**Kick-off: semi-automatic screen printer for glass**

Our customer is an integrator that equips small printing rooms for glass makers. Their operators load each glass by hand, line it up by its marks, and need a repeatable print. The integrator installs the machine and later services it with catalogue spares. We plan six machines a year.

**Work**
- Glass 3 mm thick, up to 250 x 250 mm and 0.5 kg. The first job is 260 x 164 mm.
- The customer's screens have frames of 650 x 550 x 25 mm.
- Squeegee force adjustable up to 240 N, with up to 120 N of drag. Print speed adjustable up to 300 mm/s.
- Gap between mesh and glass adjustable from 0 to 3 mm.
- Hand alignment of at least 2.5 mm each way in both directions and 1.5 degrees each way, with a magnified view anywhere on the glass. The print should land within 0.1 mm of the marks.
- Machine time of at most 20 s per glass, without loading and aligning.

**Site**
- Indoor printing room, with paste and solvent about.
- At most 1,700 x 1,050 mm of floor and 1,600 mm high, without loose cords and pedals.
- At most 320 kg. Two people must be able to move it over a level floor without lifting gear.
- Glass loaded standing, 800 to 1,000 mm above the floor.
- Supply of 100 V, 500 W, and air at 0.5 MPa.

**Safety**
- Two-hand control to ISO 13851. Crushing gaps at lifting parts to ISO 13854.
- Nothing may drop when air or power fails.

**Cost**
- Works cost of at most 20,000 euros, with no tooling that six machines a year cannot repay.

We are a general machine builder with turning, milling, sheet-metal and welding shops. Regular suppliers cast, forge, extrude, mould, print, grind, plate and paint for us.

**Design reasoning**

**What a print asks of the machine**

The blade presses down with 240 N and drags with 120 N. The frame that carries it must neither rise nor rack, and the table must stay where the operator aligned it. X is the print direction, with the operator at the left.

**Move the glass, not the screen**

A hinged screen over a fixed table is simple. But a 650 mm frame opened to 45 degrees rises 460 mm at its edge, just where the magnified view must be, and it closes at an angle to the glass. Sliding the screen unit aside means moving some 84 kg (an estimate). The table with its alignment stage weighs about 15 kg, so the table moves.

The 320 mm table travels 600 mm. Outside, its edge stands 18 mm clear of the upper frame's end plate. Inside, it is centred under the screen.

A rodless air cylinder of 25 bore drives it: 491 mm² x 0.5 MPa = 245 N. It holds the table on its end stop. The blade drags the other way with 120 N, so 125 N remain, less seal friction. A servo axis would hold too, but costs more and has only two positions to serve.

**A frame that sinks flat**

The upper frame rides on four 25 mm posts in ball bushings 112 mm long, spaced 600 x 740. A welded yoke joins the posts below the deck, and one cylinder of 63 bore pulls it up. With its 20 mm rod it gives 2,803 mm² x 0.5 MPa = 1,400 N, against 84 kg x 9.81 = 824 N. Separate cylinders at the corners would need synchronising.

The frame comes down on four stops, 400 x 740 apart. Each is a threaded thimble that a pillar lands in, so the stops set the gap and level the screen both ways. The print reaction of 240 N is well below the frame's weight, so the frame stays down without a latch.

The frame travels 46.5 mm. The thimbles are 56 deep, so a pillar never leaves its bore and no finger gets under it.

The bushings lie with their flanges on the deck and their barrels below it. Standing on the deck, they would leave 66.5 mm under the ledges, and a hand needs 100; this way 165 remain above their screws. The posts are then free over 170.5 mm. A quarter of the drag bends one by 30 N x (170.5 mm)³ / (3 x 210,000 N/mm² x 19,175 mm⁴) = 0.012 mm, an eighth of the 0.1 mm allowed. The bushings' play comes on top, and is still to be measured.

The monitor's shelf is 1,280 mm above the floor, and leaves 103 over the raised bridge. At 1,180 it would leave 30 over the frame, and less than 4 over the bridge at its right end.

**Pulling the bridge from both ends**

An air cylinder could pull 120 N, but its speed would change with the drag, and the paste film with it. A servo and ball screw would be exact, but strain the cost. I take a 90 W speed-controlled gear motor with brake: 4.5 N m at 150 rpm.

Pulleys of 25 teeth at 5 mm pitch move 125 mm per turn, so 150 rpm gives 312 mm/s. At a pitch radius of 19.9 mm the pull is 226 N. Drag takes 120 N. Bringing about 12 kg to 300 mm/s within 30 mm takes 18 N. The rest covers friction.

One belt at one side would leave a couple of 120 N x 306 mm = 37 N m for the guides. Two belts on a common 15 mm shaft avoid it. Half the torque winds the 612 mm between the pulleys by 0.0035 rad, or 0.07 mm at the far belt. Each belt clamp has a slot for phasing.

The beams are 60 mm square aluminium, with a milled shoulder for each size 20 rail. The bridge is 25 x 90 and spans 640.

**Force from air, drag into guides**

Two double-rod cylinders of 25 bore press the squeegee. At 0.4 MPa they give 2 x 378 mm² x 0.4 = 302 N, and a panel regulator sets the force.

The 12 mm rods alone would be poor guides. With 60 N of drag each, 186 mm below the cylinder, a rod would bend about 0.6 mm. So each side has a miniature guide on the bridge, and the rod floats in its hanger on a shoulder screw.

The blade is 270 long and hangs on a central pin, and two thumb screws level it. The 20 mm square steel beam above it sees 35 MPa at its screw holes from pressing: 120 N x 283 mm over 967 mm³. The drag adds 12 MPa: 60 N x 261 mm over 1,306 mm³. A second pair of cylinders lowers the flood blade, which spreads the paste back.

**Three knobs and a camera**

Two slides and a pivot are stacked under the table. Each has a screw of 0.5 mm pitch with a spring against it; on the slides, a tenth of a turn moves the glass 0.05 mm. Travel is 3 mm each way. On an 80 mm arm that gives 2.1 degrees. Motors here would only replace a hand that is already at the table.

Thirty-five suction pockets of 10 mm hold the glass: 2,749 mm² x 0.06 MPa = 165 N.

The camera slides on two 10 mm rods from the frame's left end. It covers 276 x 350 mm, enough for either glass. Fully out, its 8.4 N sag the rods by about 0.5 mm. That shifts the view, so the cross lines are set from a first print at the camera's working place.

**Made six at a time**

A cast base and frame would be stiff and quiet, but six machines a year do not repay the patterns. The base is welded from 40 x 40 x 2 tube under a 6 mm deck. Welding distorts it, so the pads for bed and bushings are welded on first, then faced and drilled in one set-up.

Bed, stage, beams and bridge are milled from 6061-T6 plate and bar, which keeps the moving parts light. Clamp blocks, screen stops and hangers are steel. Panels are laser-cut sheet. The pulley covers have awkward inner shapes, so they are printed in PA12; a mould would never pay. Guides, cylinders, motor, belts and most controls are catalogue parts, which also suits the integrator's spares.

**Hands, air and cables**

The two shrouded start buttons are 660 mm apart, too far for one arm's hand and elbow. Releasing either one brakes the motor and centres the valves of lift and shuttle. Pilot check valves hold the frame and both blades when air fails.

The control gear sits on one plate in the base. A cable chain feeds the bridge, a free loop feeds the camera, and a coiled vacuum tube in a trough follows the table.

**Building and reaching it**

The base is welded, machined and painted, then gets its control plate, bed and table. The upper frame is built on the bench. The bridge is run from end to end to set the span of the rails before the end plates are tightened and dowelled. The frame is lowered with the bushings on its posts, and these are screwed down where they stand.

The motor belt lies outboard of the bearing and comes off with its two pulleys once the guard is removed. The control plate slides out at the rear.

**Check against the brief**

- Glass and screen sizes: met, with a table 320 mm square and 552 mm between the holder's lips.
- Squeegee force: met, 302 N available. Drag: met by the drive, with 226 N of pull. Print speed: met on 60 Hz, 312 mm/s. On 50 Hz a four-pole motor stays below 1,500 rpm and would miss 300 mm/s under load; it then needs a lower gear ratio, so the buyer must name the frequency.
- Gap 0 to 3 mm: met. The thimbles reach 10, but the squeegee's depth stop limits printing to about 3.5.
- Alignment: met, 3 mm and 2.1 degrees. View: met, 276 x 350 mm.
- Print within 0.1 mm of the marks: to be tested, as is the glass's grip under full drag. That takes a friction of 120 N / (165 N + 240 N) = 0.30, and pulls the glass away from the short strip, so a strip must be added at the left.
- Machine time: about 15.5 s by calculation (shuttle 6, lift 5.5, two 280 mm strokes at 200 mm/s 2.8, blades 1.2); to be tested.
- Size: met before the guards are added, about 1,470 x 950 x 1,510 over knobs, feet, air filter and monitor; to be checked again with them.
- Mass: estimated at 260 to 280 kg without guards; to be weighed with them.
- Moving it: castors stand 16.5 mm off the floor until the feet are screwed up; to be tested.
- Loading height: met, 900 mm.
- Paste and solvent: their effect on paint, belts and blade is to be tested. No electrical part is specified as explosion-proof; the risk of ignition must be judged once the buyer has named the solvents and the room's ventilation.
- Air at 0.5 MPa: met, with 1,400 N against 824 at the lift and 245 against 120 at the shuttle. 500 W: to be tested with the lamp on.
- ISO 13851: met in relay type and in the distance against hand and elbow, 620 mm between the shrouds against 550. The buttons are only about 700 mm above the floor, so their shrouds must keep out knee and hip; this and the stopping time are to be tested.
- ISO 13854: missed. The stops leave 102 mm under the ledges, the bushings 165, and the monitor's shelf 103 over the raised bridge. But the motor's plate and belt guard leave only 93.5 above the deck, the motor 96.5, and the left end plate comes down to 70 above the consoles, close beside their edge: all below the 100 for a hand. An arm needs 120, which the stops and the shelf do not leave either. The depth nuts close on their cylinders, and the screen itself has to close on the table. The two-hand control protects the operator, not a bystander, and it cuts only lift, shuttle and stroke: the valves of both blades must be brought under it too. Before release, guards must therefore keep everyone else out of these gaps; they add cost and weight. How far they reach round the table, and how they clear the camera's loop and still let the operator at the screen and the levers, has to be worked out. The model still lacks these guards.
- Nothing drops: check valves and brake provide for it; to be tested.
- Cost: not costed; the machine must be priced with its guards against the 20,000 euros before release. Air drives, hand alignment, the plain gear motor and the absence of tooling serve it.

The straight runs of the stroke belts are open, with covers only at the pulleys; the same guards must keep hands and sleeves off them. One trade-off remains: the stroke has no encoder, so sensors set by hand end it.

design.py (build123d, millimetres) builds the pieces and their assembly, and ends with product, the parts list, where each made piece names the folder of its shop programs. Its other words: bodies: what moves as one, the first standing still; joins: how the copies of a body hold; joints: a tree, each at 0 in the pose drawn; stops: copies that meet at the end of a range; couples: gears, screws, belts and cables; followers: pushed along until they touch; springs: their two ends; cables: drawn only; order: each copy with the way it comes from, and how far; show: about six seconds of the product at work; bends: pressed aside as the other moves; carries: the load of its use; yearly: how many are made in a year; spec: the ratings, loads, sizes and flows of such a product; drives: what moves each axis; tools: tool points with their payload; tolerances: datums, sizes and fits that matter, by piece. Part 1 of 4:

FILE: design.py
"""Semi-automatic screen printer for glass substrates: shuttle table with a hand alignment stage, lifting upper frame
belt-driven squeegee bridge, camera arm and monitor. The operator stands at -X."""
import math
from contextlib import contextmanager

from build123d import *


UP, DOWN, LEFT, RIGHT, FRONT, REAR = (0, 0, 1), (0, 0, -1), (-1, 0, 0), (1, 0, 0), (0, -1, 0), (0, 1, 0)
SIDES = (-1, 1)
CENTRE = [(0, 0, 0)]
PITCH = {3: 0.5, 4: 0.7, 5: 0.8, 6: 1, 8: 1.25, 10: 1.5, 12: 1.75, 16: 2}
CLEARANCE = {3: 3.4, 4: 4.5, 5: 5.5, 6: 6.6, 8: 9}
HEAD = {3: 5.5, 4: 7, 5: 8.5, 6: 10, 8: 13, 10: 16}
COUNTERBORE = {3: 6.5, 4: 8, 5: 9.5, 6: 11, 8: 14}
HEX_KEY = {3: 2.5, 4: 3, 5: 4, 6: 5, 8: 6, 10: 8}
CLINCH_HOLE = {3: 4.2, 4: 5.4}
play = 0.04
lead_in = 0.5
rivet_nut_d, stud_d = 6, 4
port_d, port_pitch, port_depth = 9.728, 0.907, 8  # G1/8


def grid(xs, ys, zs):
    """Every point that the given coordinates make; each is a number or several."""
    xs, ys, zs = ([v] if isinstance(v, (int, float)) else v for v in (xs, ys, zs))
    return [(x, y, z) for x in xs for y in ys for z in zs]


def both(half, middle=0):
    return (middle - half, middle + half)


def spread(count, pitch, middle=0):
    return [middle + (k - (count - 1) / 2) * pitch for k in range(count)]


def level(points, z):
    return [(p[0], p[1], z) for p in points]


# Base
base_x, deck_l, deck_w = 45, 1210, 880
deck_z, deck_t, seat_t = 770, 6, 10
seat_z = deck_z + seat_t
tube, tube_wall, tube_r = 40, 2, 3
leg_dx, leg_dy, leg_z = 581, 416, 110
leg_l = deck_z - deck_t - leg_z
leg_mid = leg_z + leg_l / 2
rail_dz = (leg_l - tube) / 2
mullion_dx, mullion_screw = 367, 11
cross_tube_x, tray_tube_dx, tray_screw_y = 110, (-445, 0, 445), 360
foot_plate_t, castor_dx = 12, 95
panel_t, left_panel_t, panel_h, panel_edge = 1, 1.5, leg_l - 4, 18
front_panel_ends, small_panel_ends = (-leg_dx - panel_edge, mullion_dx - 1), (mullion_dx + 1, leg_dx + panel_edge)
panel_screw_dz, rail_screws_dx = 245, (-480, 0, 480)
rail_screws_dy = spread(4, 220)
filter_at, filter_screw, hose_holes, hose_hole_d = (-545, 205), 15, [(-490, 205), (-490, 155)], 18
gland_at, panel_stud_z = (330, -245), -200
main_switch_at, regulator_at, dials_at = (350, 200, 0), (265, 200, 0), grid(spread(3, 50, 300), 115, 0)
start_buttons = grid(both(330), 262, 0)  # a two-hand control to ISO 13851
tray_l, tray_w, tray_t = 1118, 788, 2
tray_z = leg_z + tube + tray_t
cable_holes = {"conduit": (440, -215), "hose": (530, 20), "video": (370, 25), "console": (-470, -360), "home": (-445, 245)}
cable_hole_d = 32

# Consoles
console_x, console_y, console_w, console_t = -560, 368, 144, 1.5
console_line = [(0.75, 0), (0.75, 14), (104.75, 118), (140, 118), (140, 0.75), (162, 0.75)]
console_bar_x, console_bar_t = 58, 3
console_screws, console_bar_screws = grid(153, both(22), console_t), grid(console_bar_x, both(48), console_bar_t)
slope = Plane((console_line[1][0], 0, console_line[1][1]), x_dir=(1, 0, 1), z_dir=(-1, 0, 1)).offset(console_t / 2)
slope_screws = grid((11, 136), both(63), console_t)
button_rows = (45, 19, -7, -33)
green_buttons = grid(25, button_rows, console_t) + grid(67, button_rows[1], console_t)
red_buttons = grid(46, button_rows[:2], console_t)
white_buttons = grid(67, button_rows[0], console_t)
stop_button = grid(105, -24, console_t)

# Bed and shuttle
table_x, table, table_z, shuttle_travel = -590, 320, 900, 600
bed_x, bed_l, bed_w, bed_t = -260, 1010, 410, 15
bed_z = seat_z + bed_t
bed_screws = grid((-230, -5, 220, 445), both(185), bed_t)
cheek_x, cheek_y, cheek_l, cheek_t, cheek_screws_x = -560, 197, 200, 16, (-25, -110)
shuttle_rail_x, shuttle_rail_y = -290, 150
rodless_x, rodless_y, rodless_l, rodless_w = -165, 10, 780, 66
rodless_z, slider_h, slider_dx = deck_z + 6, 43, rodless_x - shuttle_travel / 2 - table_x
rodless_screws, rodless_ports = grid(both(rodless_l / 2 - 12), both(22), 25), grid(rodless_l / 2 - 12, both(8), 25)
tongue_dx, tongue_l, tongue_h = -25, 20, 13
tongue_screws = grid(tongue_dx, both(15), tongue_h)
trough_ends, trough_y, trough_w, trough_h, trough_wall = (-450, 360), -45, 30, 20, 3
trough_screws, trough_sink = grid(spread(3, 320, -110), 0, trough_wall), 7
coil_d, shuttle_port, standpipe_at = 18, (150, trough_y), (385, trough_y, 0)
coil_z = bed_z + trough_wall + coil_d / 2
dog_y, dog_l, absorber_z, absorber_out = -90, 30, 13, 15
home_sensor_at = (-735, 172.5)
sensor_plug_at = (-498, bed_w / 2, bed_z - 3)
absorber_screws = grid(0, both(17), 26)
absorber_xs = (table_x - dog_l / 2 - absorber_out - 10, table_x + shuttle_travel + dog_l / 2 + absorber_out + 10)

# Profile guides SR20W, HSR20LR, HSR15R, MGN12H and MGN9C: rail, block and the screws of each
shuttle_guide = dict(w=20, h=15.5, length=940, count=16, screw=5, seat=7, top=28, wide=42, long=66, taps=grid(both(16), both(16), 28), tap=5, deep=8)
stroke_guide = dict(w=20, h=18, length=600, count=10, screw=5, seat=9.5, top=30, wide=44, long=90, taps=grid(both(25), both(16), 30), tap=5, deep=6)
camera_guide = dict(w=15, h=15, length=405, count=7, screw=4, seat=9.7, top=28, wide=34, long=57, taps=grid(both(13), both(13), 28), tap=4, deep=5)
head_guide = dict(w=12, h=8, length=85, count=3, pitch=25, screw=3, seat=3.5, top=13, wide=27, long=45, taps=grid(both(10), both(10), 13), tap=3, deep=4)
stage_guide = dict(w=9, h=6.5, length=220, count=4, holes=spread(10, 20), screw=3, seat=3, top=10, wide=20, long=29, taps=grid(both(5), both(7.5), 10), tap=3, deep=3)
rail_pitch = 60

# Alignment stage
plate_t, stage_half, stage_rail, stage_block, shuttle_block_dx = 10, 115, 100, 78, 125
shuttle_z = bed_z + shuttle_guide["top"]
x_plate_z = shuttle_z + plate_t + stage_guide["top"]
y_plate_z = x_plate_z + plate_t + stage_guide["top"]
vacuum_t, turn_plate_t = 15, 8
turn_plate_z = table_z - vacuum_t - turn_plate_t
adjuster_at, adjuster_h, adjuster_axis, adjuster_screw, turn_arm = 135, 23, 15, 13, 80
adjust_pitch, adjust_travel, knob_seat = 0.5, 3, 57
thrust_l, thrust_w, thrust_t, tip_crown = 18, 8, 1.5, 40
spring_d, spring_wire, spring_coils, spring_l, spring_free = 12, 1.6, 7, 24, 37
pivot_d, pivot_washer_h, stage_screw_sunk = 16, 1.5, 4.5
pad_d, pads = 20, grid(both(102), both(50), plate_t) + grid(0, both(102), plate_t)
table_screws = grid(both(146), both(122), vacuum_t)
suction_xs, suction_rows, vacuum_port, channel, channel_w = spread(7, 35), spread(5, 35), (138, 0), 10, 12
suction_d, suction_depth, strip_t = 10, 0.2, 2
seal_cord, seal_groove_w, seal_groove = 3, 4, 2.1
seal_line = [(-120, -88), (110, -88), (150, -20), (150, 20), (110, 88), (-120, 88)]

# Lift
post_x, post_y, post_d, post_seat, yoke_z, yoke_wall = 300, 370, 25, 5, 588, 3
bushing_d, bushing_l = 40, 112
bushing_screws = grid(both(18), both(18), 8)
lift_body, lift_up = 96, 20
lift_z = deck_z - deck_t - tube - 12
lift_screws = grid(both(30), both(30), -lift_body)
lift_ports = grid(60.5, 0, (-12, -84))
pillar_d, pillar_h, thimble_d, thimble_h, thimble_floor, gap_thread = 16, 158, 30, 56, 8, (-40, -11)
gap_xs = both(200)  # four stops, so that the screen is levelled both ways

# Upper frame
frame_half, frame_y, beam, end_t = 400, 420, 60, 12
ledge_z, ledge_t, ledge_y = 985, 20, 305
beam_z, beam_y = ledge_z + ledge_t, frame_y - beam / 2
frame_top, guide_z, stroke_rail_x = beam_z + beam, 1040, -20
beam_screws_x, end_bolt, end_bolt_z, washer_t = spread(4, 160), 18, 1047, 1.6
rail_seat, dowel_d, dowel_l, beam_dowel_z, ledge_dowel_y = 2, 10, 24, 1022, 316

# Screen and its holder
screen_x, screen_l, screen_w, screen_bar, screen_t = 10, 650, 550, 40, 25
mesh_z, mesh_t, screen_wall = 930, 0.2, 3
glass_t, screen_gap = 3, 0.5
lift_down = mesh_z - table_z - glass_t - screen_gap
screen_top = mesh_z + mesh_t + screen_t
holder_y, holder_w, holder_lip, holder_t, holder_h = 235, 58, 17, 8, 18
holder_end, entry_flare, entry_xs, ramp_l, ramp_h = 378, 4, (-382, -367), 10, 3
hanger_y, hanger_screws_x, hanger_screws_z = 286, (20, 70), (1000, 1045)
stop_x, stop_y, stop_screws_z = screen_x + screen_l / 2, 255, (996, 1012)
stop_screws, stop_lip_screw = grid(25, both(9), 33), 7
clamp_y, clamp_lean, clamp_screw, clamp_screw_z, magnet_seat = 243, 35, 11, 1022, 8.8
clamp_x = screen_x - screen_l / 2
shoe_pin_d, shoe_pin_l, shoe_pin_foot, shoe_pin_aside = 5, 90, 10, -11
clamp_way = (-math.sin(math.radians(clamp_lean)), 0, math.cos(math.radians(clamp_lean)))

# Stroke drive
shaft_x, shaft_z, shaft_d, shaft_ends = 423, 938, 15, (-350, 382)
pulley_teeth, belt_pitch, pulley_d, belt_back_d, belt_w = 25, 5, 38.7, 42, 15
belt_y, motor_belt_y, idler_y, stroke_belt_l, motor_belt_l = 306, 372, 330, 1690, 350
idler_x = shaft_x - (stroke_belt_l - pulley_teeth * belt_pitch) / 2
motor_dx = (motor_belt_l - pulley_teeth * belt_pitch) / 2
key_l, key_dy = 20, -6
pillow_y, pillow_h, pillow_screw, pillow_spacer_t = 338, 22, 31.5, 10
hub_screw_y, collar_screw_y = -16.5, -13
bearing_plate_t = ledge_z - shaft_z - pillow_h - pillow_spacer_t
bearing_screws = [(-70, 7, 0), (-70, 64, 0), (-35, 64, 0)]
idler_screw = 25
motor_plate_y, motor_screw, motor_plate_screws_z = motor_belt_y - 31, 36.75, (998, 1028)
guard_t, guard_line = 1.5, [(0.75, 48), (0.75, 29), (38.25, 29), (38.25, -29), (0.75, -29), (0.75, -48)]
guard_end, guard_l, guard_screws = 41, motor_dx + 69, grid(0, guard_t, both(40))
cover_r, cover_bore, cover_nose, sleeve_d, sleeve_wall, sleeve_end = 28, 49, 43, 20, 1, -27
pulley_cover_screws, idler_cover_screws = grid((5, 21), 8, ledge_z - shaft_z - bearing_plate_t / 2), grid(both(7), 8, 34)

# Bridge and head
bridge_x, bridge_t, bridge_z, bridge_h = 120, 25, 1015, 90
bridge_top, bridge_screws_z = bridge_z + bridge_h, (1040, 1078)
stroke_range, carriage_l, carriage_t = (-360, 90), 90, 12
bridge_half = frame_y - beam + rail_seat - stroke_guide["top"] - carriage_t
head_t, head_screws_y = 10, (262, 300)
arm_t, arm_screws, clamp_screws = 20, grid(-10, -17, (70, 92)), grid(both(5), 14, -8)
clamp_teeth, belt_plate_t, clamp_end_screws = 14, 6, grid(both(28), 14, -8)
belt_clamp_l, belt_seat, tooth_w, tooth_h = clamp_teeth * belt_pitch, (pulley_d - belt_back_d) / 2, 3, 2.2
squeegee_x, cylinder_y, cylinder_h, head_travel = 162, 292, 82, 30
cylinder_z = bridge_top + head_t
cylinder_screws = grid(both(17), both(17), cylinder_h)
squeegee_beam_z, lever_y, level_y = 1025, 210, 130
rod_thread, nut_skirt, nut_h = (122, 141), 12, 20
head_guide_y, head_block_z, head_seat, guide_plate_t = 270, 1079, 1, 8
guide_plate_x = bridge_x + bridge_t / 2 - head_seat + head_guide["top"]
hanger_half, hanger_ends = squeegee_x - guide_plate_x - guide_plate_t, (lever_y - cylinder_y - 15, 11)
jaw_end, jaw_gap, jaw_h, rod_screw_l = -62, 20.1, 5, 12
guide_plate_screws = grid(hanger_half, both(8), -10)
blade_l, blade_t, blade_top = 270, 9, 994
blade_h = blade_top - (mesh_z + mesh_t + head_travel)
blade_bite = 1
squeegee_travel = head_travel + screen_gap + blade_bite
pin_z, blade_screws_y = 1002, spread(4, 70)
flood_x, flood_y, flood_cylinder_z, flood_bar_z, flood_lever_y = 97.5, 245, 1030, 1002, 200
flood_screws = [(-10, -11.5, 12), (-10, 11.5, 52)]
flood_blade_screws_y = (-120, 0, 120)

# Stroke sensors and cable chain
sensor_rod_x, sensor_rod_l, sensor_y, sensor_z, sensor_xs = -33, 654, 383, 1078, (-230, 144)
bracket_t, bracket_line = 2, [(32, 1), (1, 1), (1, 35)]
bracket_screws = grid(20, both(15), bracket_t)
slider_l, sensor_screws = 50, grid(both(14), -39, 5)
dog_screw, dog_z = 22, 1070
bumper_t, end_stop_y = 3, 324
end_stop_xs = (bridge_x + stroke_range[0] - carriage_l / 2 - bumper_t, bridge_x + stroke_range[1] + carriage_l / 2 + bumper_t)
end_stop_screws, switch_screws = grid(32, both(7), 20), grid((8, 18), 0, 30)
chain_y, chain_w, chain_h, chain_pitch, chain_bend_x, chain_r = -386, 50, 15, 20, 257, 25
chain_anchor = grid((7, 21), -6, 2)
chain_tube_ys, chain_tube_r = spread(4, 4.5, chain_y + 11), chain_r - chain_h / 2
tow_x, tow_screws, tow_chain_screws = 110, grid(both(8), 66, 3), grid(both(8), -6, 3)

# Camera arm
camera_x, camera_y, camera_range, rod_z, rod_d, rod_dy, rod_l = -455, -170, (-5, 345), 1140, 10, 10, 356
saddle_ends, cap_dx, cap_screw, lock_at = (-29, 33), 14, 21, (12, -10, -128)
camera_carriage_x, rod_socket = -frame_half + camera_guide["top"], 18
rod_x = camera_carriage_x + saddle_ends[0] - rod_socket
camera_reach = rod_x + rod_l - (camera_carriage_x + saddle_ends[1])
lens_dy, holder_drop = 10, 40
drop_screws = grid(rod_socket, both(7, lens_dy / 2), -holder_drop)
camera_stops = grid(0, both(camera_y + camera_range[1] + camera_guide["long"] / 2 + HEAD[8] / 2), -12)
lens_d, lens_neck, lens_sunk, working_distance, ring_turn = 28, 21, 4, 85, 253
ring_z = table_z + glass_t + working_distance - lift_up - lens_sunk
bush_d, bush_l = 12, 8

# Hoses that are tied into bundles
conduit_y, bundle_z = -frame_y - 12.5, bridge_top + 12.5
chain_branch = [(-35, conduit_y, guide_z + 6), (-52, -422, 1074), (-42, -386, 1074), (-5, chain_y + 11, 1072.5), (30, chain_y + 11, 1072.5)]
feed_bundle = [(68, -350, 1120), (82, -300, 1128), (85, -247, 1124), (88, -160, 1118), (bridge_x - 10, -133, bundle_z)]
rear_bundle = [(bridge_x + 12, -111, bundle_z), (bridge_x + 2, -60, bundle_z), (bridge_x + 2, 180, bundle_z), (106, 240, 1128), (112, 295, 1155), (128, 335, 1185), (squeegee_x - 14, cylinder_y + 46, cylinder_z + 72)]
front_bundle = [(bridge_x + 12, -155, bundle_z), (124, -200, 1118), (100, -248, 1130), (116, -305, 1160), (135, -336, 1185), (squeegee_x - 10, -cylinder_y - 46, cylinder_z + 72)]
bridge_ties, branch_ties = (-200, -48, 63, 169), [(-51, -409, 85), (-40, -383, 45)]

# Monitor stand
shelf_x, shelf_l, shelf_w, shelf_z, shelf_t = 476, 316, 256, 1280, 2  # 100 and more over the raised bridge (ISO 13854)
shelf_line = [(-127, -70), (-127, -1), (127, -1), (127, -70)]
stand_x, stand_y, stand_t = 456, 104, 6
stand_screws = grid(-38, both(110), stand_t) + grid(14, both(55), stand_t)
monitor_x, monitor_l, monitor_w, monitor_h, bezel_r = 196, 250, 220, 225, 700
monitor_feet = grid((40, 215), both(70), 0)

# Control gear on its plate: place, then length, width and height
din_y, din_l, din_screws_x = -250, 550, (-330, -70, 190)
din_units = {"Terminal block": (-290, 60, 45, 42), "Breaker": (-230, 36, 80, 70), "Contactor": (-175, 45, 75, 80), "Safety relay": (-125, 23, 100, 110),
             "Power supply": (-70, 50, 95, 105), "Controller": (50, 150, 90, 80), "Two-hand relay": (150, 23, 100, 110)}
plate_units = {"Speed controller": (290, -250, 100, 60, 115), "Valve manifold": (330, 90, 140, 75, 55), "Ejector": (130, 230, 70, 20, 45),
               "Dump valve": (120, 110, 60, 45, 90), "Lamp house": (-260, 20, 160, 110, 90), "Line generator": (-260, 200, 150, 100, 40),
               "Head check valve": (340, -60, 60, 40, 30), "Earth bar": (-400, -170, 120, 10, 12)}
earth_ways, check_ways = spread(9, 12), spread(4, 14)
base_earth, deck_earth, motor_earth = (-370, -300, 0), (-200, -260, 0), (-80, -6, 75)
board_at, board_l, board_w, board_t, spacer_h = (130, -40), 138, 64, 1.6, 10
board_screws = grid(both(board_l / 2 - 5), both(board_w / 2 - 5), 0)


# Features that many pieces share; each works inside a BuildPart

def block(xs, ys, zs, mode=Mode.ADD):
    with Locations(tuple(sum(v) / 2 for v in (xs, ys, zs))):
        Box(*(abs(v[1] - v[0]) for v in (xs, ys, zs)), mode=mode)


def pocket(xs, ys, zs):
    block(xs, ys, zs, Mode.SUBTRACT)


def facing(points, way):
    return [Plane(p, z_dir=way).location for p in points]


def bosses(points, way, d, length, mode=Mode.ADD):
    with Locations(*facing(points, way)):
        Cylinder(d / 2, length, align=(Align.CENTER, Align.CENTER, Align.MIN), mode=mode)


def holes(points, way, d, depth):
    bosses(points, way, d, depth, Mode.SUBTRACT)


def tapped(points, way, m, depth, pitch=None):
    """Blind threads, drilled two and a half pitches deeper."""
    pitch = pitch or PITCH[m]
    holes(points, way, m, depth)
    holes(points, way, round(m - pitch + 0.001, 1), depth + 2.5 * pitch)


def counterbored(points, way, m, depth, sunk=None):
    holes(points, way, CLEARANCE[m], depth)
    holes(points, way, COUNTERBORE[m], sunk or m + 0.5)


def mouths(points, way, d):
    """Lead-in chamfers of bores."""
    with Locations(*facing(points, way)):
        Cone(d / 2 + lead_in, d / 2, lead_in, align=(Align.CENTER, Align.CENTER, Align.MIN), mode=Mode.SUBTRACT)


def outline(corners, radii=None):
    """A closed sketch; radii rounds corners by their number."""
    with BuildSketch() as sketch:
        Polygon(*corners, align=None)
        for k, r in (radii or {}).items():
            fillet(sketch.vertices().sort_by_distance((*corners[k], 0))[0], r)
    return sketch.sketch


def slab(plane, sketch, thickness, mode=Mode.ADD):
    """A sketch extruded to both sides of a plane."""
    extrude(plane.offset(-thickness / 2) * sketch, thickness, dir=plane.z_dir, mode=mode)


def rounded(w, h, r, at=((0, 0),)):
    with BuildSketch() as sketch:
        with Locations(*at):
            RectangleRounded(w, h, r)
    return sketch.sketch


def slots(length, width, at=((0, 0),), turn=0):
    with BuildSketch() as sketch:
        with Locations(*at):
            SlotOverall(length, width, rotation=turn)
    return sketch.sketch


def hexagon(flats, zs, mode=Mode.ADD):
    with BuildSketch() as sketch:
        RegularPolygon(flats / 2, 6, major_radius=False)
    slab(Plane.XY.offset(sum(zs) / 2), sketch.sketch, zs[1] - zs[0], mode)


def turned(corners, radii=None, mode=Mode.ADD):
    """A half section of (radius, z) revolved about Z."""
    revolve(Plane.XZ * outline(corners, radii), Axis.Z, mode=mode)


def folded(line, t):
    """The section of a sheet along its middle line, bent at an inside radius of one thickness."""
    with BuildSketch() as sketch:
        with BuildLine():
            FilletPolyline(*line, radius=1.5 * t)
        trace(line_width=t)
    return sketch.sketch


def square_tube(length, wall=tube_wall):
    slab(Plane.XY, rounded(tube, tube, tube_r + wall - tube_wall), length)
    slab(Plane.XY, rounded(tube - 2 * wall, tube - 2 * wall, tube_r - tube_wall), length, Mode.SUBTRACT)


def tapped_rod(d, length, m, depth):
    with BuildPart() as rod:
        bosses(CENTRE, UP, d, length)
        chamfer(rod.edges().filter_by(GeomType.CIRCLE), lead_in)
        tapped(CENTRE, UP, m, depth)
        tapped([(0, 0, length)], DOWN, m, depth)
    return rod.part


def rail_holes(guide, middle=0):
    return spread(guide["count"], guide.get("pitch", rail_pitch), middle)


# Base: a welded frame of square tube under the deck

def make_leg():
    with BuildPart() as leg:
        square_tube(leg_l)
        holes(grid(tube / 2, 0, both(panel_screw_dz)), LEFT, rivet_nut_d, tube_wall)
        holes(grid(0, tube / 2, both(panel_screw_dz)), FRONT, rivet_nut_d, tube_wall)
    return leg.part


def make_long_tube():
    with BuildPart() as rail:
        square_tube(2 * leg_dx - tube)
        holes(grid(0, tube / 2, rail_screws_dx), FRONT, rivet_nut_d, tube_wall)
    return rail.part


def make_cross_tube():
    with BuildPart() as rail:
        square_tube(2 * leg_dy - tube)
        holes(grid(0, -tube / 2, 0), REAR, 4.5, tube_wall)  # vent
    return rail.part


def make_end_tube():
    with BuildPart() as rail:
        square_tube(2 * leg_dy - tube)
        holes(grid(-tube / 2, 0, rail_screws_dy), RIGHT, rivet_nut_d, tube_wall)
    return rail.part


def make_tray_tube():
    with BuildPart() as rail:
        square_tube(2 * leg_dy - tube)
        holes(grid(0, tube / 2, both(tray_screw_y)), FRONT, rivet_nut_d, tube_wall)
    return rail.part


def make_mullion():
    with BuildPart() as post:
        square_tube(leg_l - 2 * tube)
        holes(grid(both(mullion_screw), -tube / 2, both(panel_screw_dz)), REAR, rivet_nut_d, tube_wall)
    return post.part


def make_foot_plate():
    with BuildPart() as plate:
        slab(Plane.XY.offset(-foot_plate_t / 2), rounded(140, 48, 4, [(46, 0)]), foot_plate_t)
        holes(CENTRE, DOWN, 16, foot_plate_t)
        holes([(castor_dx, 0, 0)], DOWN, 12, foot_plate_t)
    return plate.part


def make_cylinder_plate():
    with BuildPart() as plate:
        slab(Plane.XY.offset(6), rounded(2 * cross_tube_x + 20, 110, 4), 12)
        holes(level(lift_screws, 0), UP, 8, 12)
    return plate.part


def make_deck():
    with BuildPart() as deck:
        slab(Plane.XY.offset(-deck_t / 2), rounded(deck_l, deck_w, 3, [(base_x, 0)]), deck_t)
        posts = grid(both(post_x), both(post_y), 0)
        holes(posts, DOWN, bushing_d + 8, deck_t)
        holes(level(cable_holes.values(), 0), DOWN, cable_hole_d, deck_t)
        holes(grid(gap_xs, both(post_y), 0), DOWN, 15, deck_t)
        under_pads = [(x + u, y + v, 0) for x, y, _ in posts for u, v, _ in bushing_screws] + [(rodless_x + x, rodless_y + y, 0) for x, y, _ in rodless_screws]
        holes(under_pads + [(bed_x + x, y, 0) for x, y, _ in bed_screws], DOWN, 7.5, deck_t)  # room for the taps
        holes([(stand_x + x, y, 0) for x, y, _ in stand_screws], DOWN, 6, deck_t)
        holes([(console_x + x, s * console_y + y, 0) for s in SIDES for x, y, _ in console_screws + console_bar_screws], DOWN, 4, deck_t)
        holes([deck_earth], DOWN, 5, deck_t)
        holes([standpipe_at], DOWN, 10, deck_t)
    return deck.part


# The pads are welded on the deck, then faced, drilled and tapped in one set-up: they are the datum of bed and lift

def make_bushing_pad():
    with BuildPart() as pad:
        slab(Plane.XY.offset(seat_t / 2), rounded(64, 64, 6), seat_t)
        holes(CENTRE, UP, bushing_d + 1, seat_t)
        holes(level(bushing_screws, 0), UP, 5, seat_t)
    return pad.part


def make_bed_pad():
    with BuildPart() as pad:
        block(both(20), (-50, 15), (0, seat_t))
        holes(CENTRE, UP, 6, seat_t)
    return pad.part


def make_gap_pad():
    with BuildPart() as pad:
        block(both(20), both(20), (0, seat_t))
        holes(CENTRE, UP, 12, seat_t)
    return pad.part


def make_cylinder_pad():
    with BuildPart() as pad:
        block(both(10), both(rodless_w / 2), (0, rodless_z - deck_z))
        holes([(0, y, 0) for _, y, _ in rodless_screws[:2]], UP, 5, rodless_z - deck_z)
    return pad.part


def panel(x0, x1, uprights, rails=(), openings=(), t=panel_t):
    """A flat cabinet panel, screwed to uprights and rails at the given places."""
    with BuildPart() as sheet:
        slab(Plane.XY.offset(t / 2), rounded(x1 - x0, panel_h, 3, [((x0 + x1) / 2, 0)]), t)
        holes(grid(uprights, both(panel_screw_dz), 0) + grid(rails, both(rail_dz), 0), UP, 5.5, t)
        for x, y, d in (*openings, ((x0 + x1) / 2, panel_stud_z, stud_d)):
            holes([(x, y, 0)], UP, d, t)
    return sheet.part


def make_front_panel():
    x, y = filter_at
    openings = [(x, v, 4.5) for v in both(filter_screw, y)] + [(*at, hose_hole_d) for at in hose_holes]
    return panel(*front_panel_ends, (-leg_dx, mullion_dx - mullion_screw), rail_screws_dx[:2], openings)


def make_small_panel():
    return panel(*small_panel_ends, (mullion_dx + mullion_screw, leg_dx), rail_screws_dx[2:])


def make_rear_panel():
    return panel(*both(leg_dx + panel_edge), both(leg_dx), rail_screws_dx)


def make_right_panel():
    return panel(*both(leg_dy + panel_edge), both(leg_dy))


def make_left_panel():
    keyed = [main_switch_at, *start_buttons]
    openings = [(x, gland_at[1], 16.5) for x in both(gland_at[0])] + level(keyed + dials_at, 22.3) + level([regulator_at], 39.5)
    with BuildPart() as sheet:
        add(panel(*both(leg_dy + panel_edge), both(leg_dy), rail_screws_dy, openings, left_panel_t))
        for x, y, _ in keyed:
            pocket(both(1.6, x), (y, y + 13), (0, left_panel_t))  # IEC 60947-5-1 D22 key notch
    return sheet.part


def unit_ears(length, z):
    return grid(both(length / 2 + 8), 0, z)


tray_nuts = [(x + u, y, 0) for x, y, length, _, _ in plate_units.values() for u, _, _ in unit_ears(length, 0)] + grid(din_screws_x, din_y, 0)


def make_control_plate():
    with BuildPart() as plate:
        slab(Plane.XY.offset(-tray_t / 2), rounded(tray_l, tray_w, 3, [(base_x, 0)]), tray_t)
        holes(grid([base_x + x for x in tray_tube_dx], both(tray_screw_y), 0), DOWN, 5.5, tray_t)
        holes(tray_nuts, DOWN, CLINCH_HOLE[4], tray_t)
        holes([base_earth], DOWN, stud_d, tray_t)
        holes([(board_at[0] + x, board_at[1] + y, 0) for x, y, _ in board_screws], DOWN, CLINCH_HOLE[3], tray_t)
    return plate.part


def make_valve_board():
    with BuildPart() as board:
        block(both(board_l / 2), both(board_w / 2), (0, board_t))
        holes(board_screws, UP, 3.2, board_t)
    return board.part


# Consoles and monitor stand

def make_console():
    with BuildPart() as console:
        slab(Plane.XZ, folded(console_line, console_t), console_w)
        slab(slope, rounded(112, 112, 4, [(68, 0)]), 4 * console_t, Mode.SUBTRACT)
        with Locations(slope):
            holes(level(slope_screws, 0), DOWN, CLINCH_HOLE[3], console_t)
        holes(console_screws, DOWN, 5.5, console_t)
    return console.part


def make_console_cheek():
    """Welded into each end of the console."""
    (x0, _), (_, lip), (x1, top), (x2, _) = console_line[:4]
    half = console_t / 2
    mitre = half * math.tan(math.radians(22.5))
    corners = [(x0 + half, 0), (x0 + half, lip - mitre), (x1 + mitre, top - half), (x2 - half, top - half), (x2 - half, 0)]
    with BuildPart() as cheek:
        slab(Plane.XY, outline(corners, {k: console_t for k in (1, 2, 3)}), console_t)
    return cheek.part


def make_console_bar():
    """Welded between the cheeks; its screws are reached through the console's window."""
    with BuildPart() as bar:
        block(both(10, console_bar_x), both(console_w / 2 - console_t), (0, console_bar_t))
        holes(console_bar_screws, DOWN, 5.5, console_bar_t)
    return bar.part


def make_blank_plate():
    with BuildPart() as plate:
        slab(Plane.XY.offset(console_t / 2), rounded(143, console_w, 3, [(73.5, 0)]), console_t)
        holes(slope_screws, DOWN, 3.6, console_t)
    return plate.part


def make_button_plate():
    with BuildPart() as plate:
        add(make_blank_plate())
        holes(green_buttons + red_buttons + white_buttons, DOWN, 16.2, console_t)  # IEC 60947-5-1 D16
        holes(stop_button, DOWN, 22.3, console_t)  # IEC 60947-5-1 D22
    return plate.part


def make_stand_foot():
    with BuildPart() as foot:
        slab(Plane.XY.offset(stand_t / 2), rounded(80, 264, 3, [(-10, 0)]), stand_t)
        holes(stand_screws, DOWN, 7, stand_t)
        holes(grid(0, both(stand_y), 0), UP, 7, stand_t)  # vents of the posts
    return foot.part


def make_stand_post():
    with BuildPart() as post:
        square_tube(shelf_z - shelf_t - deck_z - stand_t)
    return post.part


def make_shelf():
    with BuildPart() as shelf:
        slab(Plane.YZ.offset(-shelf_l / 2), folded(shelf_line, shelf_t), shelf_l)
        slab(Plane.XZ, outline([(-shelf_l, -16), (-shelf_l, -70), (-tube, -70)]), shelf_w, Mode.SUBTRACT)
        holes([(monitor_x - shelf_x + x, y, 0) for x, y, _ in monitor_feet], DOWN, 5.5, shelf_t)
    return shelf.part


# Bed, shuttle and alignment stage

def make_bed():
    with BuildPart() as bed:
        block(both(bed_l / 2), both(bed_w / 2), (0, bed_t))
        slab(Plane.XY, rounded(rodless_l + 8, rodless_w + 8, 9, [(rodless_x - bed_x, rodless_y)]), 2 * bed_t, Mode.SUBTRACT)
        counterbored(bed_screws + grid([cheek_x - bed_x + x for x in cheek_screws_x], both(cheek_y), bed_t), DOWN, 6, bed_t)
        holes(grid(rail_holes(shuttle_guide, shuttle_rail_x - bed_x), both(shuttle_rail_y), 0), UP, 5, bed_t)
        holes([(x - bed_x, dog_y + y, 0) for x in absorber_xs for _, y, _ in absorber_screws], UP, 5, bed_t)
        tapped([(home_sensor_at[0] - bed_x, home_sensor_at[1] + along, bed_t) for along, _, _ in switch_screws], DOWN, 3, 8)
        tapped([(x - bed_x, trough_y, bed_t) for x, _, _ in trough_screws], DOWN, 3, 8)
    return bed.part


def make_bed_cheek():
    with BuildPart() as cheek:
        slab(Plane.XZ, outline([(0, 0), (-cheek_l, 0), (-cheek_l, -35), (0, -100)]), cheek_t)
        tapped(grid(cheek_screws_x, 0, 0), DOWN, 6, 13)
    return cheek.part


def make_absorber_block():
    with BuildPart() as stop:
        block(both(10), both(25), (0, 26))
        holes([(-10, 0, absorber_z)], RIGHT, 10, 20)
        counterbored(absorber_screws, DOWN, 5, 26)
    return stop.part


def make_shuttle_dog():
    with BuildPart() as dog:
        block(both(dog_l / 2), both(15), (-24, 0))
        tapped(grid(both(8), 0, 0), DOWN, 5, 9)
    return dog.part


def make_drive_tongue():
    """The cylinder's floating mount: it pushes in a window of the shuttle plate, and is free there across and in height."""
    with BuildPart() as tongue:
        block(both(tongue_l / 2 - 0.1, tongue_dx), both(22), (0, tongue_h))
        counterbored(tongue_screws, DOWN, 5, tongue_h)
    return tongue.part


def make_hose_trough():
    """Carries the coiled vacuum tube beside the cylinder."""
    with BuildPart() as trough:
        block(trough_ends, both(trough_w / 2), (0, trough_h))
        pocket(trough_ends, both(trough_w / 2 - trough_wall), (trough_wall, trough_h))
        with Locations(*trough_screws):
            CounterSinkHole(CLEARANCE[3] / 2, trough_sink / 2, trough_wall, 90)
    return trough.part


def make_shuttle_plate():
    with BuildPart() as plate:
        block(both(table / 2), both(180), (0, plate_t))
        blocks = [(x + u, y + v, plate_t) for x, y, _ in grid(both(shuttle_block_dx), both(shuttle_rail_y), 0) for u, v, _ in shuttle_guide["taps"]]
        counterbored(blocks + grid(both(8), dog_y, plate_t), DOWN, 5, plate_t)
        slab(Plane.XY, rounded(tongue_l, 62, 5.5, [(slider_dx + tongue_dx, rodless_y)]), 2 * plate_t, Mode.SUBTRACT)
        holes([(*shuttle_port, 0)], UP, 5, plate_t)
        holes(grid(rail_holes(stage_guide), both(stage_rail), 0), UP, 3, plate_t)
        counterbored(grid(both(adjuster_at), both(adjuster_screw), 0), UP, 4, plate_t)
    return plate.part


stage_block_screws = [(x + u, y + v, plate_t) for x, y, _ in grid(both(stage_block), both(stage_rail), 0) for u, v, _ in stage_guide["taps"]]


def make_x_plate():
    with BuildPart() as plate:
        block(both(stage_half), both(adjuster_at + 10), (0, plate_t))
        counterbored(stage_block_screws, DOWN, 3, plate_t, stage_screw_sunk)
        holes(grid(both(stage_rail), rail_holes(stage_guide), 0), UP, 3, plate_t)
        counterbored(grid(both(adjuster_screw), both(adjuster_at), 0), UP, 4, plate_t)
    return plate.part


def make_y_plate():
    with BuildPart() as plate:
        block(both(stage_half), both(stage_half), (0, plate_t))
        counterbored([(y, x, z) for x, y, z in stage_block_screws], DOWN, 3, plate_t, stage_screw_sunk)
        holes(pads, DOWN, pad_d, 2)
        holes(CENTRE, UP, pivot_d, plate_t)
        mouths([(0, 0, plate_t)], DOWN, pivot_d)
    return plate.part


def make_turn_plate():
    """Turns on the pads, and shuts the vacuum channels from below."""
    with BuildPart() as plate:
        block(both(table / 2 - 5), both(table / 2 - 5), (0, turn_plate_t))
        holes(level(table_screws, 0), UP, 4, turn_plate_t)
        holes([(*vacuum_port, 0)], UP, 5, turn_plate_t)
        for s in SIDES:
            counterbored(grid(-adjuster_at, both(adjuster_screw, s * turn_arm), turn_plate_t), DOWN, 4, turn_plate_t)
        holes(CENTRE, UP, CLEARANCE[5], turn_plate_t)
        holes(CENTRE, UP, pivot_d, 2)
    return plate.part


def seal_outline():
    return outline(seal_line, dict.fromkeys(range(len(seal_line)), 20))


def make_vacuum_plate():
    groove = offset(seal_outline(), seal_groove_w / 2) - offset(seal_outline(), -seal_groove_w / 2)
    with BuildPart() as plate:
        block(both(table / 2), both(table / 2), (0, vacuum_t))
        slab(Plane.XY, slots(2 * suction_xs[-1] + channel_w, channel_w, [(0, y) for y in suction_rows]), 2 * channel, Mode.SUBTRACT)
        slab(Plane.XY, slots(2 * suction_rows[-1] + channel_w, channel_w, turn=90), 2 * channel, Mode.SUBTRACT)
        slab(Plane.XY, slots(vacuum_port[0] + channel_w, channel_w, [(vacuum_port[0] / 2, vacuum_port[1])]), 2 * channel, Mode.SUBTRACT)
        slab(Plane.XY, groove, 2 * seal_groove, Mode.SUBTRACT)
        holes(grid(suction_xs, suction_rows, vacuum_t), DOWN, 1, vacuum_t - channel)
        holes(grid(suction_xs, suction_rows, vacuum_t), DOWN, suction_d, suction_depth)  # 165 N on the glass at 0.6 bar
        counterbored(table_screws, DOWN, 4, vacuum_t)
    return plate.part


def make_stage_pivot():
    r, top = (pivot_d - play) / 2, turn_plate_z + 2 - y_plate_z
    with BuildPart() as pivot:
        turned([(0, -5), (12, -5), (12, -pivot_washer_h), (r, -pivot_washer_h), (r, top - lead_in), (r - lead_in, top), (0, top)])
        tapped([(0, 0, top)], DOWN, 5, 12)
    return pivot.part


def make_slide_pad():
    with BuildPart() as pad:
        bosses(CENTRE, UP, pad_d - 0.1, turn_plate_z - y_plate_z - plate_t + 2)
        chamfer(pad.edges().sort_by(Axis.Z)[-1], lead_in)
    return pad.part


def adjuster_blank():
    block(both(10), both(20), (0, adjuster_h))
    holes(grid(0, both(adjuster_screw), 0), UP, 4, adjuster_h)


def make_screw_block():
    with BuildPart() as nut:
        adjuster_blank()
        holes([(-10, 0, adjuster_axis)], RIGHT, 8, 20)
    return nut.part


def make_spring_block():
    with BuildPart() as seat:
        adjuster_blank()
        holes([(-10, 0, adjuster_axis)], RIGHT, spring_d + 1, spring_l - 10)
    return seat.part


def make_stage_spring():
    with BuildPart() as spring:  # a coil spring, drawn as the sleeve that it fills
        bosses(CENTRE, UP, spring_d, spring_l)
        holes(CENTRE, UP, spring_d - 2 * spring_wire, spring_l)
    return spring.part


adjust_thread, clip_groove = (9, 30), (6.25, 7)


def make_adjusting_screw():
    """Its crowned tip bears on a thrust pad. Its collar stops it going in, and a clip near the tip stops it coming out."""
    (g0, g1), (t0, t1), collar, end = clip_groove, adjust_thread, adjust_thread[1] + adjust_travel, knob_seat + 20
    with BuildPart() as screw:
        turned([(0, 0), (1, 0), (3.25, 2.25), (3.25, g0), (2.5, g0), (2.5, g1), (3.25, g1), (3.25, t0), (4, t0 + 0.75), (4, t1), (3.5, t1), (3.5, collar),
                (6, collar), (6, knob_seat), (3.98, knob_seat), (3.98, end - lead_in), (3.48, end), (0, end)])
        with Locations((0, 0, thrust_t + tip_crown)):
            Sphere(tip_crown, mode=Mode.INTERSECT)
    return screw.part


def make_thrust_pad():
    """Hardened strip, glued to a plate's edge and greased; the screw's tip turns and slides on it."""
    with BuildPart() as pad:
        slab(Plane.XY.offset(thrust_t / 2), rounded(thrust_w, thrust_l, 1), thrust_t)
    return pad.part


def make_stage_knob():
    with BuildPart() as knob:
        turned([(0, 0), (12.5, 0), (13.5, 1), (13.5, 38), (11.5, 40), (0, 40)])
        holes(CENTRE, UP, 8, 22)
        holes([(0, 0, 10)], RIGHT, 4, 14)
    return knob.part


def make_long_strip():
    with BuildPart() as strip:
        slab(Plane.XY.offset(strip_t / 2), rounded(260, 32, 1), strip_t)
    return strip.part


def make_short_strip():
    with BuildPart() as strip:
        slab(Plane.XY.offset(strip_t / 2), rounded(20, 154, 1), strip_t)
    return strip.part


# Lift

def make_lift_post():
    return tapped_rod(post_d - play / 2, ledge_z + post_seat - yoke_z, 8, 16)


def yoke_tube(length, places, m):
    with BuildPart() as bar:
        square_tube(length, yoke_wall)
        holes(grid(0, tube / 2, places), FRONT, m + 1.5, yoke_wall)
        holes(grid(0, -tube / 2, places), REAR, HEAD[m] + 4, yoke_wall)
    return bar.part


def make_yoke_arm():
    return yoke_tube(2 * post_y + tube, both(post_y), 8)


def make_yoke_beam():
    return yoke_tube(2 * post_x - tube, 0, 10)


def make_gap_pillar():
    with BuildPart() as pillar:
        bosses(CENTRE, UP, pillar_d, pillar_h)
        chamfer(pillar.edges().filter_by(GeomType.CIRCLE), 2 * lead_in)
        tapped([(0, 0, pillar_h)], DOWN, 8, 16)
    return pillar.part


def make_gap_screw():
    """A knurled thimble. The pillar under the ledge lands on its floor and never leaves its bore; its rim stays 100 under the ledge (ISO 13854)."""
    (tip, neck), r, bore = gap_thread, thimble_d / 2, pillar_d / 2 + 1
    with BuildPart() as screw:
        turned([(0, tip), (5, tip), (6, tip + 1), (6, neck), (5.2, neck), (5.2, -thimble_floor), (r, -thimble_floor), (r, thimble_h - 1), (r - 1, thimble_h), (bore, thimble_h), (bore, 0), (0, 0)])
    return screw.part


# Upper frame

def ledge(side):
    """The origin lies under the middle of the beam."""
    def across(y):
        return side * (y - beam_y)

    with BuildPart() as plate:
        block(both(frame_half), (across(ledge_y), across(frame_y)), (0, ledge_t))
        counterbored(grid(both(post_x) + gap_xs, across(post_y), ledge_t), DOWN, 8, ledge_t)
        holes(grid(both(post_x), across(post_y), 0), UP, post_d, post_seat)
        for s in SIDES:
            holes([(s * frame_half, across(ledge_dowel_y), ledge_t / 2)], (-s, 0, 0), dowel_d, dowel_l - end_t + 2)
        counterbored(grid(beam_screws_x, 0, 0), UP, 8, ledge_t)
        tapped([(shaft_x + x, across(pillow_y + y), 0) for x, y, _ in bearing_screws] + grid(both(idler_screw, idler_x), across(idler_y), 0), UP, 6, 12)
        if side > 0:
            tapped([(x + s * u, across(end_stop_y + v), ledge_t) for s, x in zip(SIDES, end_stop_xs) for u, v, _ in end_stop_screws], DOWN, 5, 12)
    return plate.part


def make_front_ledge():
    return ledge(-1)


def make_rear_ledge():
    return ledge(1)


def frame_beam(side, top_holes):
    with BuildPart() as bar:
        block(both(frame_half), both(beam / 2), (0, beam))
        tapped(grid(beam_screws_x, 0, 0), UP, 8, 16)
        seat = rounded(stroke_guide["length"] + 20, stroke_guide["w"] + 2, 8.5, [(stroke_rail_x, guide_z - beam_z + 1)])
        slab(Plane.XZ.offset(side * beam / 2), seat, 2 * rail_seat, Mode.SUBTRACT)  # its lower flank is the rail's datum shoulder
        tapped(grid(rail_holes(stroke_guide, stroke_rail_x), side * (rail_seat - beam / 2), guide_z - beam_z), (0, side, 0), 5, 12)
        for s in SIDES:
            tapped(grid(s * frame_half, both(end_bolt), end_bolt_z - beam_z), (-s, 0, 0), 8, 20)
            holes([(s * frame_half, 0, beam_dowel_z - beam_z)], (-s, 0, 0), dowel_d, dowel_l - end_t + 2)
        tapped(level(top_holes, beam), DOWN, 4, 10)
    return bar.part


def make_front_beam():
    return frame_beam(-1, [(x, chain_y + beam_y + y) for x, y, _ in chain_anchor])


def make_rear_beam():
    return frame_beam(1, [(sensor_rod_x + s * (sensor_rod_l / 2 + x), sensor_y - beam_y + y) for s in SIDES for x, y, _ in bracket_screws])


left_plate_screws = (grid(-end_t, both(hanger_y), [z - guide_z for z in hanger_screws_z])
                     + grid(-end_t, both(clamp_screw, clamp_y) + both(clamp_screw, -clamp_y), clamp_screw_z - guide_z))
right_plate_screws = grid(end_t, both(stop_y), [z - guide_z for z in stop_screws_z])
motor_plate_screws = grid(0, motor_plate_y, [z - guide_z for z in motor_plate_screws_z])


def end_bolts(side):
    return grid(side * end_t, both(end_bolt, beam_y) + both(end_bolt, -beam_y), end_bolt_z - guide_z)


def end_dowels(side):
    return grid(side * end_t, both(beam_y), beam_dowel_z - guide_z) + grid(side * end_t, both(ledge_dowel_y), ledge_z + ledge_t / 2 - guide_z)


def end_plate_blank(side):
    block((0, side * end_t), both(frame_y), (ledge_z - guide_z, frame_top - guide_z))
    holes(end_bolts(side), (-side, 0, 0), CLEARANCE[8], end_t)
    holes(end_dowels(side), (-side, 0, 0), dowel_d, end_t)


def make_left_end_plate():
    with BuildPart() as plate:
        end_plate_blank(-1)
        counterbored(left_plate_screws, RIGHT, 6, end_t)
        holes(grid(0, rail_holes(camera_guide), 0), LEFT, 4, end_t)
        holes(camera_stops, LEFT, 8, end_t)
    return plate.part


def make_right_end_plate():
    with BuildPart() as plate:
        end_plate_blank(1)
        counterbored(right_plate_screws, LEFT, 6, end_t)
        counterbored(motor_plate_screws, RIGHT, 6, end_t)
    return plate.part


# Screen and its holder

def holder_rail(side):
    """Seats a 650 x 550 screen frame, which a flared lip and a ramp lead in; the origin lies on the seat's inner edge."""
    lip, mouth = side * (holder_w - holder_lip), side * (holder_w - holder_lip + entry_flare)
    with BuildPart() as rail:
        block((-frame_half, holder_end), (0, side * holder_w), (-holder_t, holder_h))
        seat = [(-frame_half, 0), (holder_end, 0), (holder_end, lip), (entry_xs[1], lip), (entry_xs[0], mouth), (-frame_half, mouth)]
        slab(Plane.XY.offset(holder_h / 2), outline(seat[::side]), holder_h, Mode.SUBTRACT)
        slab(Plane.XZ.offset(-mouth / 2), outline([(-frame_half, -ramp_h), (ramp_l - frame_half, 0), (-frame_half, 0)]), abs(mouth), Mode.SUBTRACT)
        counterbored(grid([x - frame_half for x in hanger_screws_x], side * (hanger_y - holder_y), -holder_t), UP, 5, holder_t + holder_h)
        holes([(stop_x + x, side * (stop_y - holder_y + y), 0) for x, y, _ in stop_screws], DOWN, 5, holder_t)
    return rail.part


def make_front_holder():
    return holder_rail(-1)


def make_rear_holder():
    return holder_rail(1)


def make_holder_gusset():
    with BuildPart() as gusset:
        slab(Plane.XZ, outline([(0, 0), (110, 0), (110, 8), (45, 112), (0, 112)]), 12)
        tapped(grid(hanger_screws_x, 0, 0), UP, 5, 11)
        tapped(grid(0, 0, [z - mesh_z - holder_h for z in hanger_screws_z]), RIGHT, 6, 12)
    return gusset.part


def make_screen_stop():
    back = frame_half - stop_x
    with BuildPart() as stop:
        slab(Plane.XZ, outline([(0, 0), (back, 0), (back, 90), (back - 15, 90), (back - 15, 33), (-15, 33), (-15, 26), (0, 26)]), 40)
        holes(stop_screws, DOWN, CLEARANCE[5], 33)
        holes([(-stop_lip_screw, 0, 33)], DOWN, 6, 7)
        holes(grid(back, 0, [z - mesh_z for z in stop_screws_z]), LEFT, 6, 15)
    return stop.part


def leaning(along, across=0):
    """(x, z) of a point on or beside the clamp spindle, from the screen frame's edge."""
    return (along * clamp_way[0] + across * clamp_way[2], along * clamp_way[2] - across * clamp_way[0])


def on_shoe_pin(along):
    x, z = leaning(along, shoe_pin_aside)
    return [(x, 0, z)]


def make_clamp_block():
    wall = -frame_half - clamp_x
    at_wall = [leaning(t, (wall - t * clamp_way[0]) / clamp_way[2]) for t in (115, 85)]
    with BuildPart() as nut:
        slab(Plane.XZ, outline([leaning(85, 14), leaning(115, 14), *at_wall]), 36)
        holes([Vector(clamp_way) * 85], clamp_way, 10, 30)
        holes(on_shoe_pin(85), clamp_way, shoe_pin_d + 0.3, 30)
        tapped(grid(wall, both(clamp_screw), clamp_screw_z - screen_top), RIGHT, 6, 12)
    return nut.part


def make_clamp_shoe():
    """Sits on the frame's edge, and presses it down and against the stops. Its pin runs in the clamp block, and keeps it from turning."""
    with BuildPart() as shoe:
        slab(Plane.XZ, outline([(0, 0), (12, 0), (12, 8), leaning(20, 10), leaning(20, -16), leaning(4, -16), (-8, -12), (0, -12)]), 20)
        holes([(0, -10, 0)], REAR, 9, 20)
        holes(on_shoe_pin(shoe_pin_foot - 1), clamp_way, shoe_pin_d, 20)
        with Locations(*facing([Vector(clamp_way) * 12.05], clamp_way)):
            Cylinder(5.1, 8, align=(Align.CENTER, Align.CENTER, Align.MIN), mode=Mode.SUBTRACT)
            Cone(0.1, 5.1, 3, align=(Align.CENTER, Align.CENTER, Align.MAX), mode=Mode.SUBTRACT)
        holes([Vector(clamp_way) * magnet_seat], clamp_way, 6.1, 4)  # a magnet keeps it on the spindle
    return shoe.part


# Stroke drive

key_ys = (-belt_y - key_dy, motor_belt_y + key_dy, belt_y + key_dy)


def make_cross_shaft():
    with BuildPart() as shaft:
        bosses([(0, 0, -shaft_ends[1])], UP, shaft_d, shaft_ends[1] - shaft_ends[0])
        chamfer(shaft.edges().filter_by(GeomType.CIRCLE), lead_in)
        slab(Plane.XZ.offset(-shaft_d / 2), slots(key_l, 5, [(0, -y) for y in key_ys], 90), 6, Mode.SUBTRACT)  # DIN 6885 A 5 x 5
    return shaft.part


def make_bearing_plate():
    with BuildPart() as plate:
        block((-86, 41), (-16, 84), (0, bearing_plate_t))
        holes(bearing_screws, UP, CLEARANCE[6], bearing_plate_t)
        holes(grid(both(pillow_screw), 0, 0), UP, 6, bearing_plate_t)
        tapped([(x, -16, bearing_plate_t / 2) for x, _, _ in pulley_cover_screws], REAR, 4, 10)
    return plate.part


def make_pillow_spacer():
    with BuildPart() as spacer:
        block(both(40), both(8), (0, pillow_spacer_t))
        holes(grid(both(pillow_screw), 0, 0), UP, CLEARANCE[6], pillow_spacer_t)
    return spacer.part


def hood(way, ys):
    """A pulley's hood; its nose points along the belt."""
    bosses([(0, ys[0], 0)], REAR, 2 * cover_r, ys[1] - ys[0])
    block((0, way * cover_nose), ys, both(cover_r))


def hood_room(way, ys):
    """Room for pulley and belt; what stays between the two runs fills the nips."""
    holes([(0, ys[0], 0)], REAR, cover_bore, ys[1] - ys[0])
    for z in both((pulley_d + belt_back_d) / 4):
        pocket((0, way * cover_nose), ys, both(3, z))

def pulley_cover():
    face = pillow_y - belt_y - 9
    hood(-1, (-15, face))
    bosses([(0, sleeve_end, 0)], REAR, 38, 12)
    bosses([(0, sleeve_end, 0)], FRONT, sleeve_d + 6, 12)
    block((-2, cover_r), (8, 16), (0, ledge_z - shaft_z - 1))
    hood_room(-1, (-12.5, face))
    holes([(0, sleeve_end + 2.5, 0)], REAR, 32, 12)
    holes([(0, sleeve_end, 0)], FRONT, sleeve_d + 0.4, 12)
    holes([(0, sleeve_end, 0)], REAR, sleeve_d - 2 * sleeve_wall, 3)
    pocket(both(3.5), (sleeve_end, -15), (0, sleeve_d / 2 + 0.5))  # passes the key
    holes(grid(0, (hub_screw_y, pillow_y - belt_y + collar_screw_y), 0), DOWN, 6, cover_r)
    holes(pulley_cover_screws, REAR, CLEARANCE[4], 8)


def make_front_pulley_cover():
    with BuildPart() as cover:
        pulley_cover()
        mirror(about=Plane.XZ, mode=Mode.REPLACE)
    return cover.part


def make_rear_pulley_cover():
    with BuildPart() as cover:
        block((0, 52), (20, 23), both(cover_r))  # a fin, a floor and a wall round the bearing shut the way to the motor's belt
        block((-25.5, 42), (20, 44), (-cover_r, 3 - cover_r))
        block((-25.5, -23.5), (20, 44), (-cover_r, 15))
        holes([(pillow_screw, pillow_y - belt_y, 0)], DOWN, COUNTERBORE[6], cover_r)
        pulley_cover()
    return cover.part


def make_rear_idler_cover():
    face = idler_y - 10 - belt_y
    with BuildPart() as cover:
        hood(1, (-12, face))
        block(both(12), (8, face), (0, 39))
        hood_room(1, (-12, face - 2))
        holes(CENTRE, REAR, 14.6, face)
        holes(idler_cover_screws, REAR, CLEARANCE[4], face)
    return cover.part


def make_front_idler_cover():
    with BuildPart() as cover:
        add(make_rear_idler_cover())
        mirror(about=Plane.XZ, mode=Mode.REPLACE)
    return cover.part


def make_shaft_sleeve():
    """Stands still round the cross shaft, between the pulley covers."""
    length = 2 * (belt_y + sleeve_end) - 0.4
    with BuildPart() as sleeve:
        Cylinder(sleeve_d / 2, length)
        Cylinder(sleeve_d / 2 - sleeve_wall, length, mode=Mode.SUBTRACT)
    return sleeve.part


def make_idler_bracket():
    """Its slots tension the belt."""
    with BuildPart() as bracket:
        block(both(36), both(10), (-10, 0))
        block(both(13), both(10), (shaft_z - ledge_z - 13, 0))
        slab(Plane.XY, slots(13, 7, [(x, 0) for x in both(idler_screw)]), 20, Mode.SUBTRACT)
        holes([(0, -10, shaft_z - ledge_z)], REAR, CLEARANCE[6], 20)
        tapped([(x, -10, shaft_z - ledge_z + z) for x, _, z in idler_cover_screws], REAR, 4, 12)
    return bracket.part


def make_motor_plate():
    """Its slots tension the motor's belt; the origin lies on the motor's axis."""
    wall = frame_half + end_t - shaft_x - motor_dx
    with BuildPart() as plate:
        slab(Plane.XZ, outline([(wall, 50), (-68, 50), (-68, -48), (50, -48), (50, 50), (wall + 40, 102), (wall, 102)], {1: 7}), 12)
        holes([(0, -6, 0)], REAR, 42, 12)
        slab(Plane.XZ, slots(12, 7, [(x, z) for x in both(motor_screw) for z in both(motor_screw)]), 12, Mode.SUBTRACT)
        tapped(grid(wall, 0, [z - shaft_z for z in motor_plate_screws_z]), RIGHT, 6, 12)
        holes([(x, 6, z) for x, _, z in guard_screws], FRONT, 4, 12)
        holes([motor_earth], REAR, 5, 12)
    return plate.part


def make_belt_guard():
    with BuildPart() as guard:
        slab(Plane.YZ.offset(guard_end - guard_l / 2), folded(guard_line, guard_t), guard_l)
        for s in SIDES:
            pocket((s * 24, s * 200), (0, 3 * guard_t), both(50))
        holes(guard_screws, FRONT, 5.5, guard_t)
    return guard.part


def make_guard_end():
    width, height = guard_line[2][0] - 3.5 * guard_t, 2 * guard_line[2][1] - guard_t
    with BuildPart() as end:
        slab(Plane.XY.offset(-guard_t / 2), rounded(width, height, guard_t, [(3 * guard_t + width / 2, 0)]), guard_t)
    return end.part


def make_belt_arm():
    """Reaches from the bridge round the ledge; the origin lies on the belt's back."""
    with BuildPart() as arm:
        slab(Plane.YZ, outline([(-30, belt_plate_t), (24, belt_plate_t), (24, 15), (-4, 15), (-4, 103), (-30, 103)], {3: 7}), arm_t)
        holes(arm_screws, RIGHT, CLEARANCE[5], arm_t)
        holes(level(clamp_screws, 0), UP, 4, 15)
    return arm.part


def phasing_slot():
    """Lets a belt's clamp shift on its arm by more than half a tooth either way, so that both belts pull alike."""
    return slots(21, CLEARANCE[4], [(0, clamp_screws[0][1])])
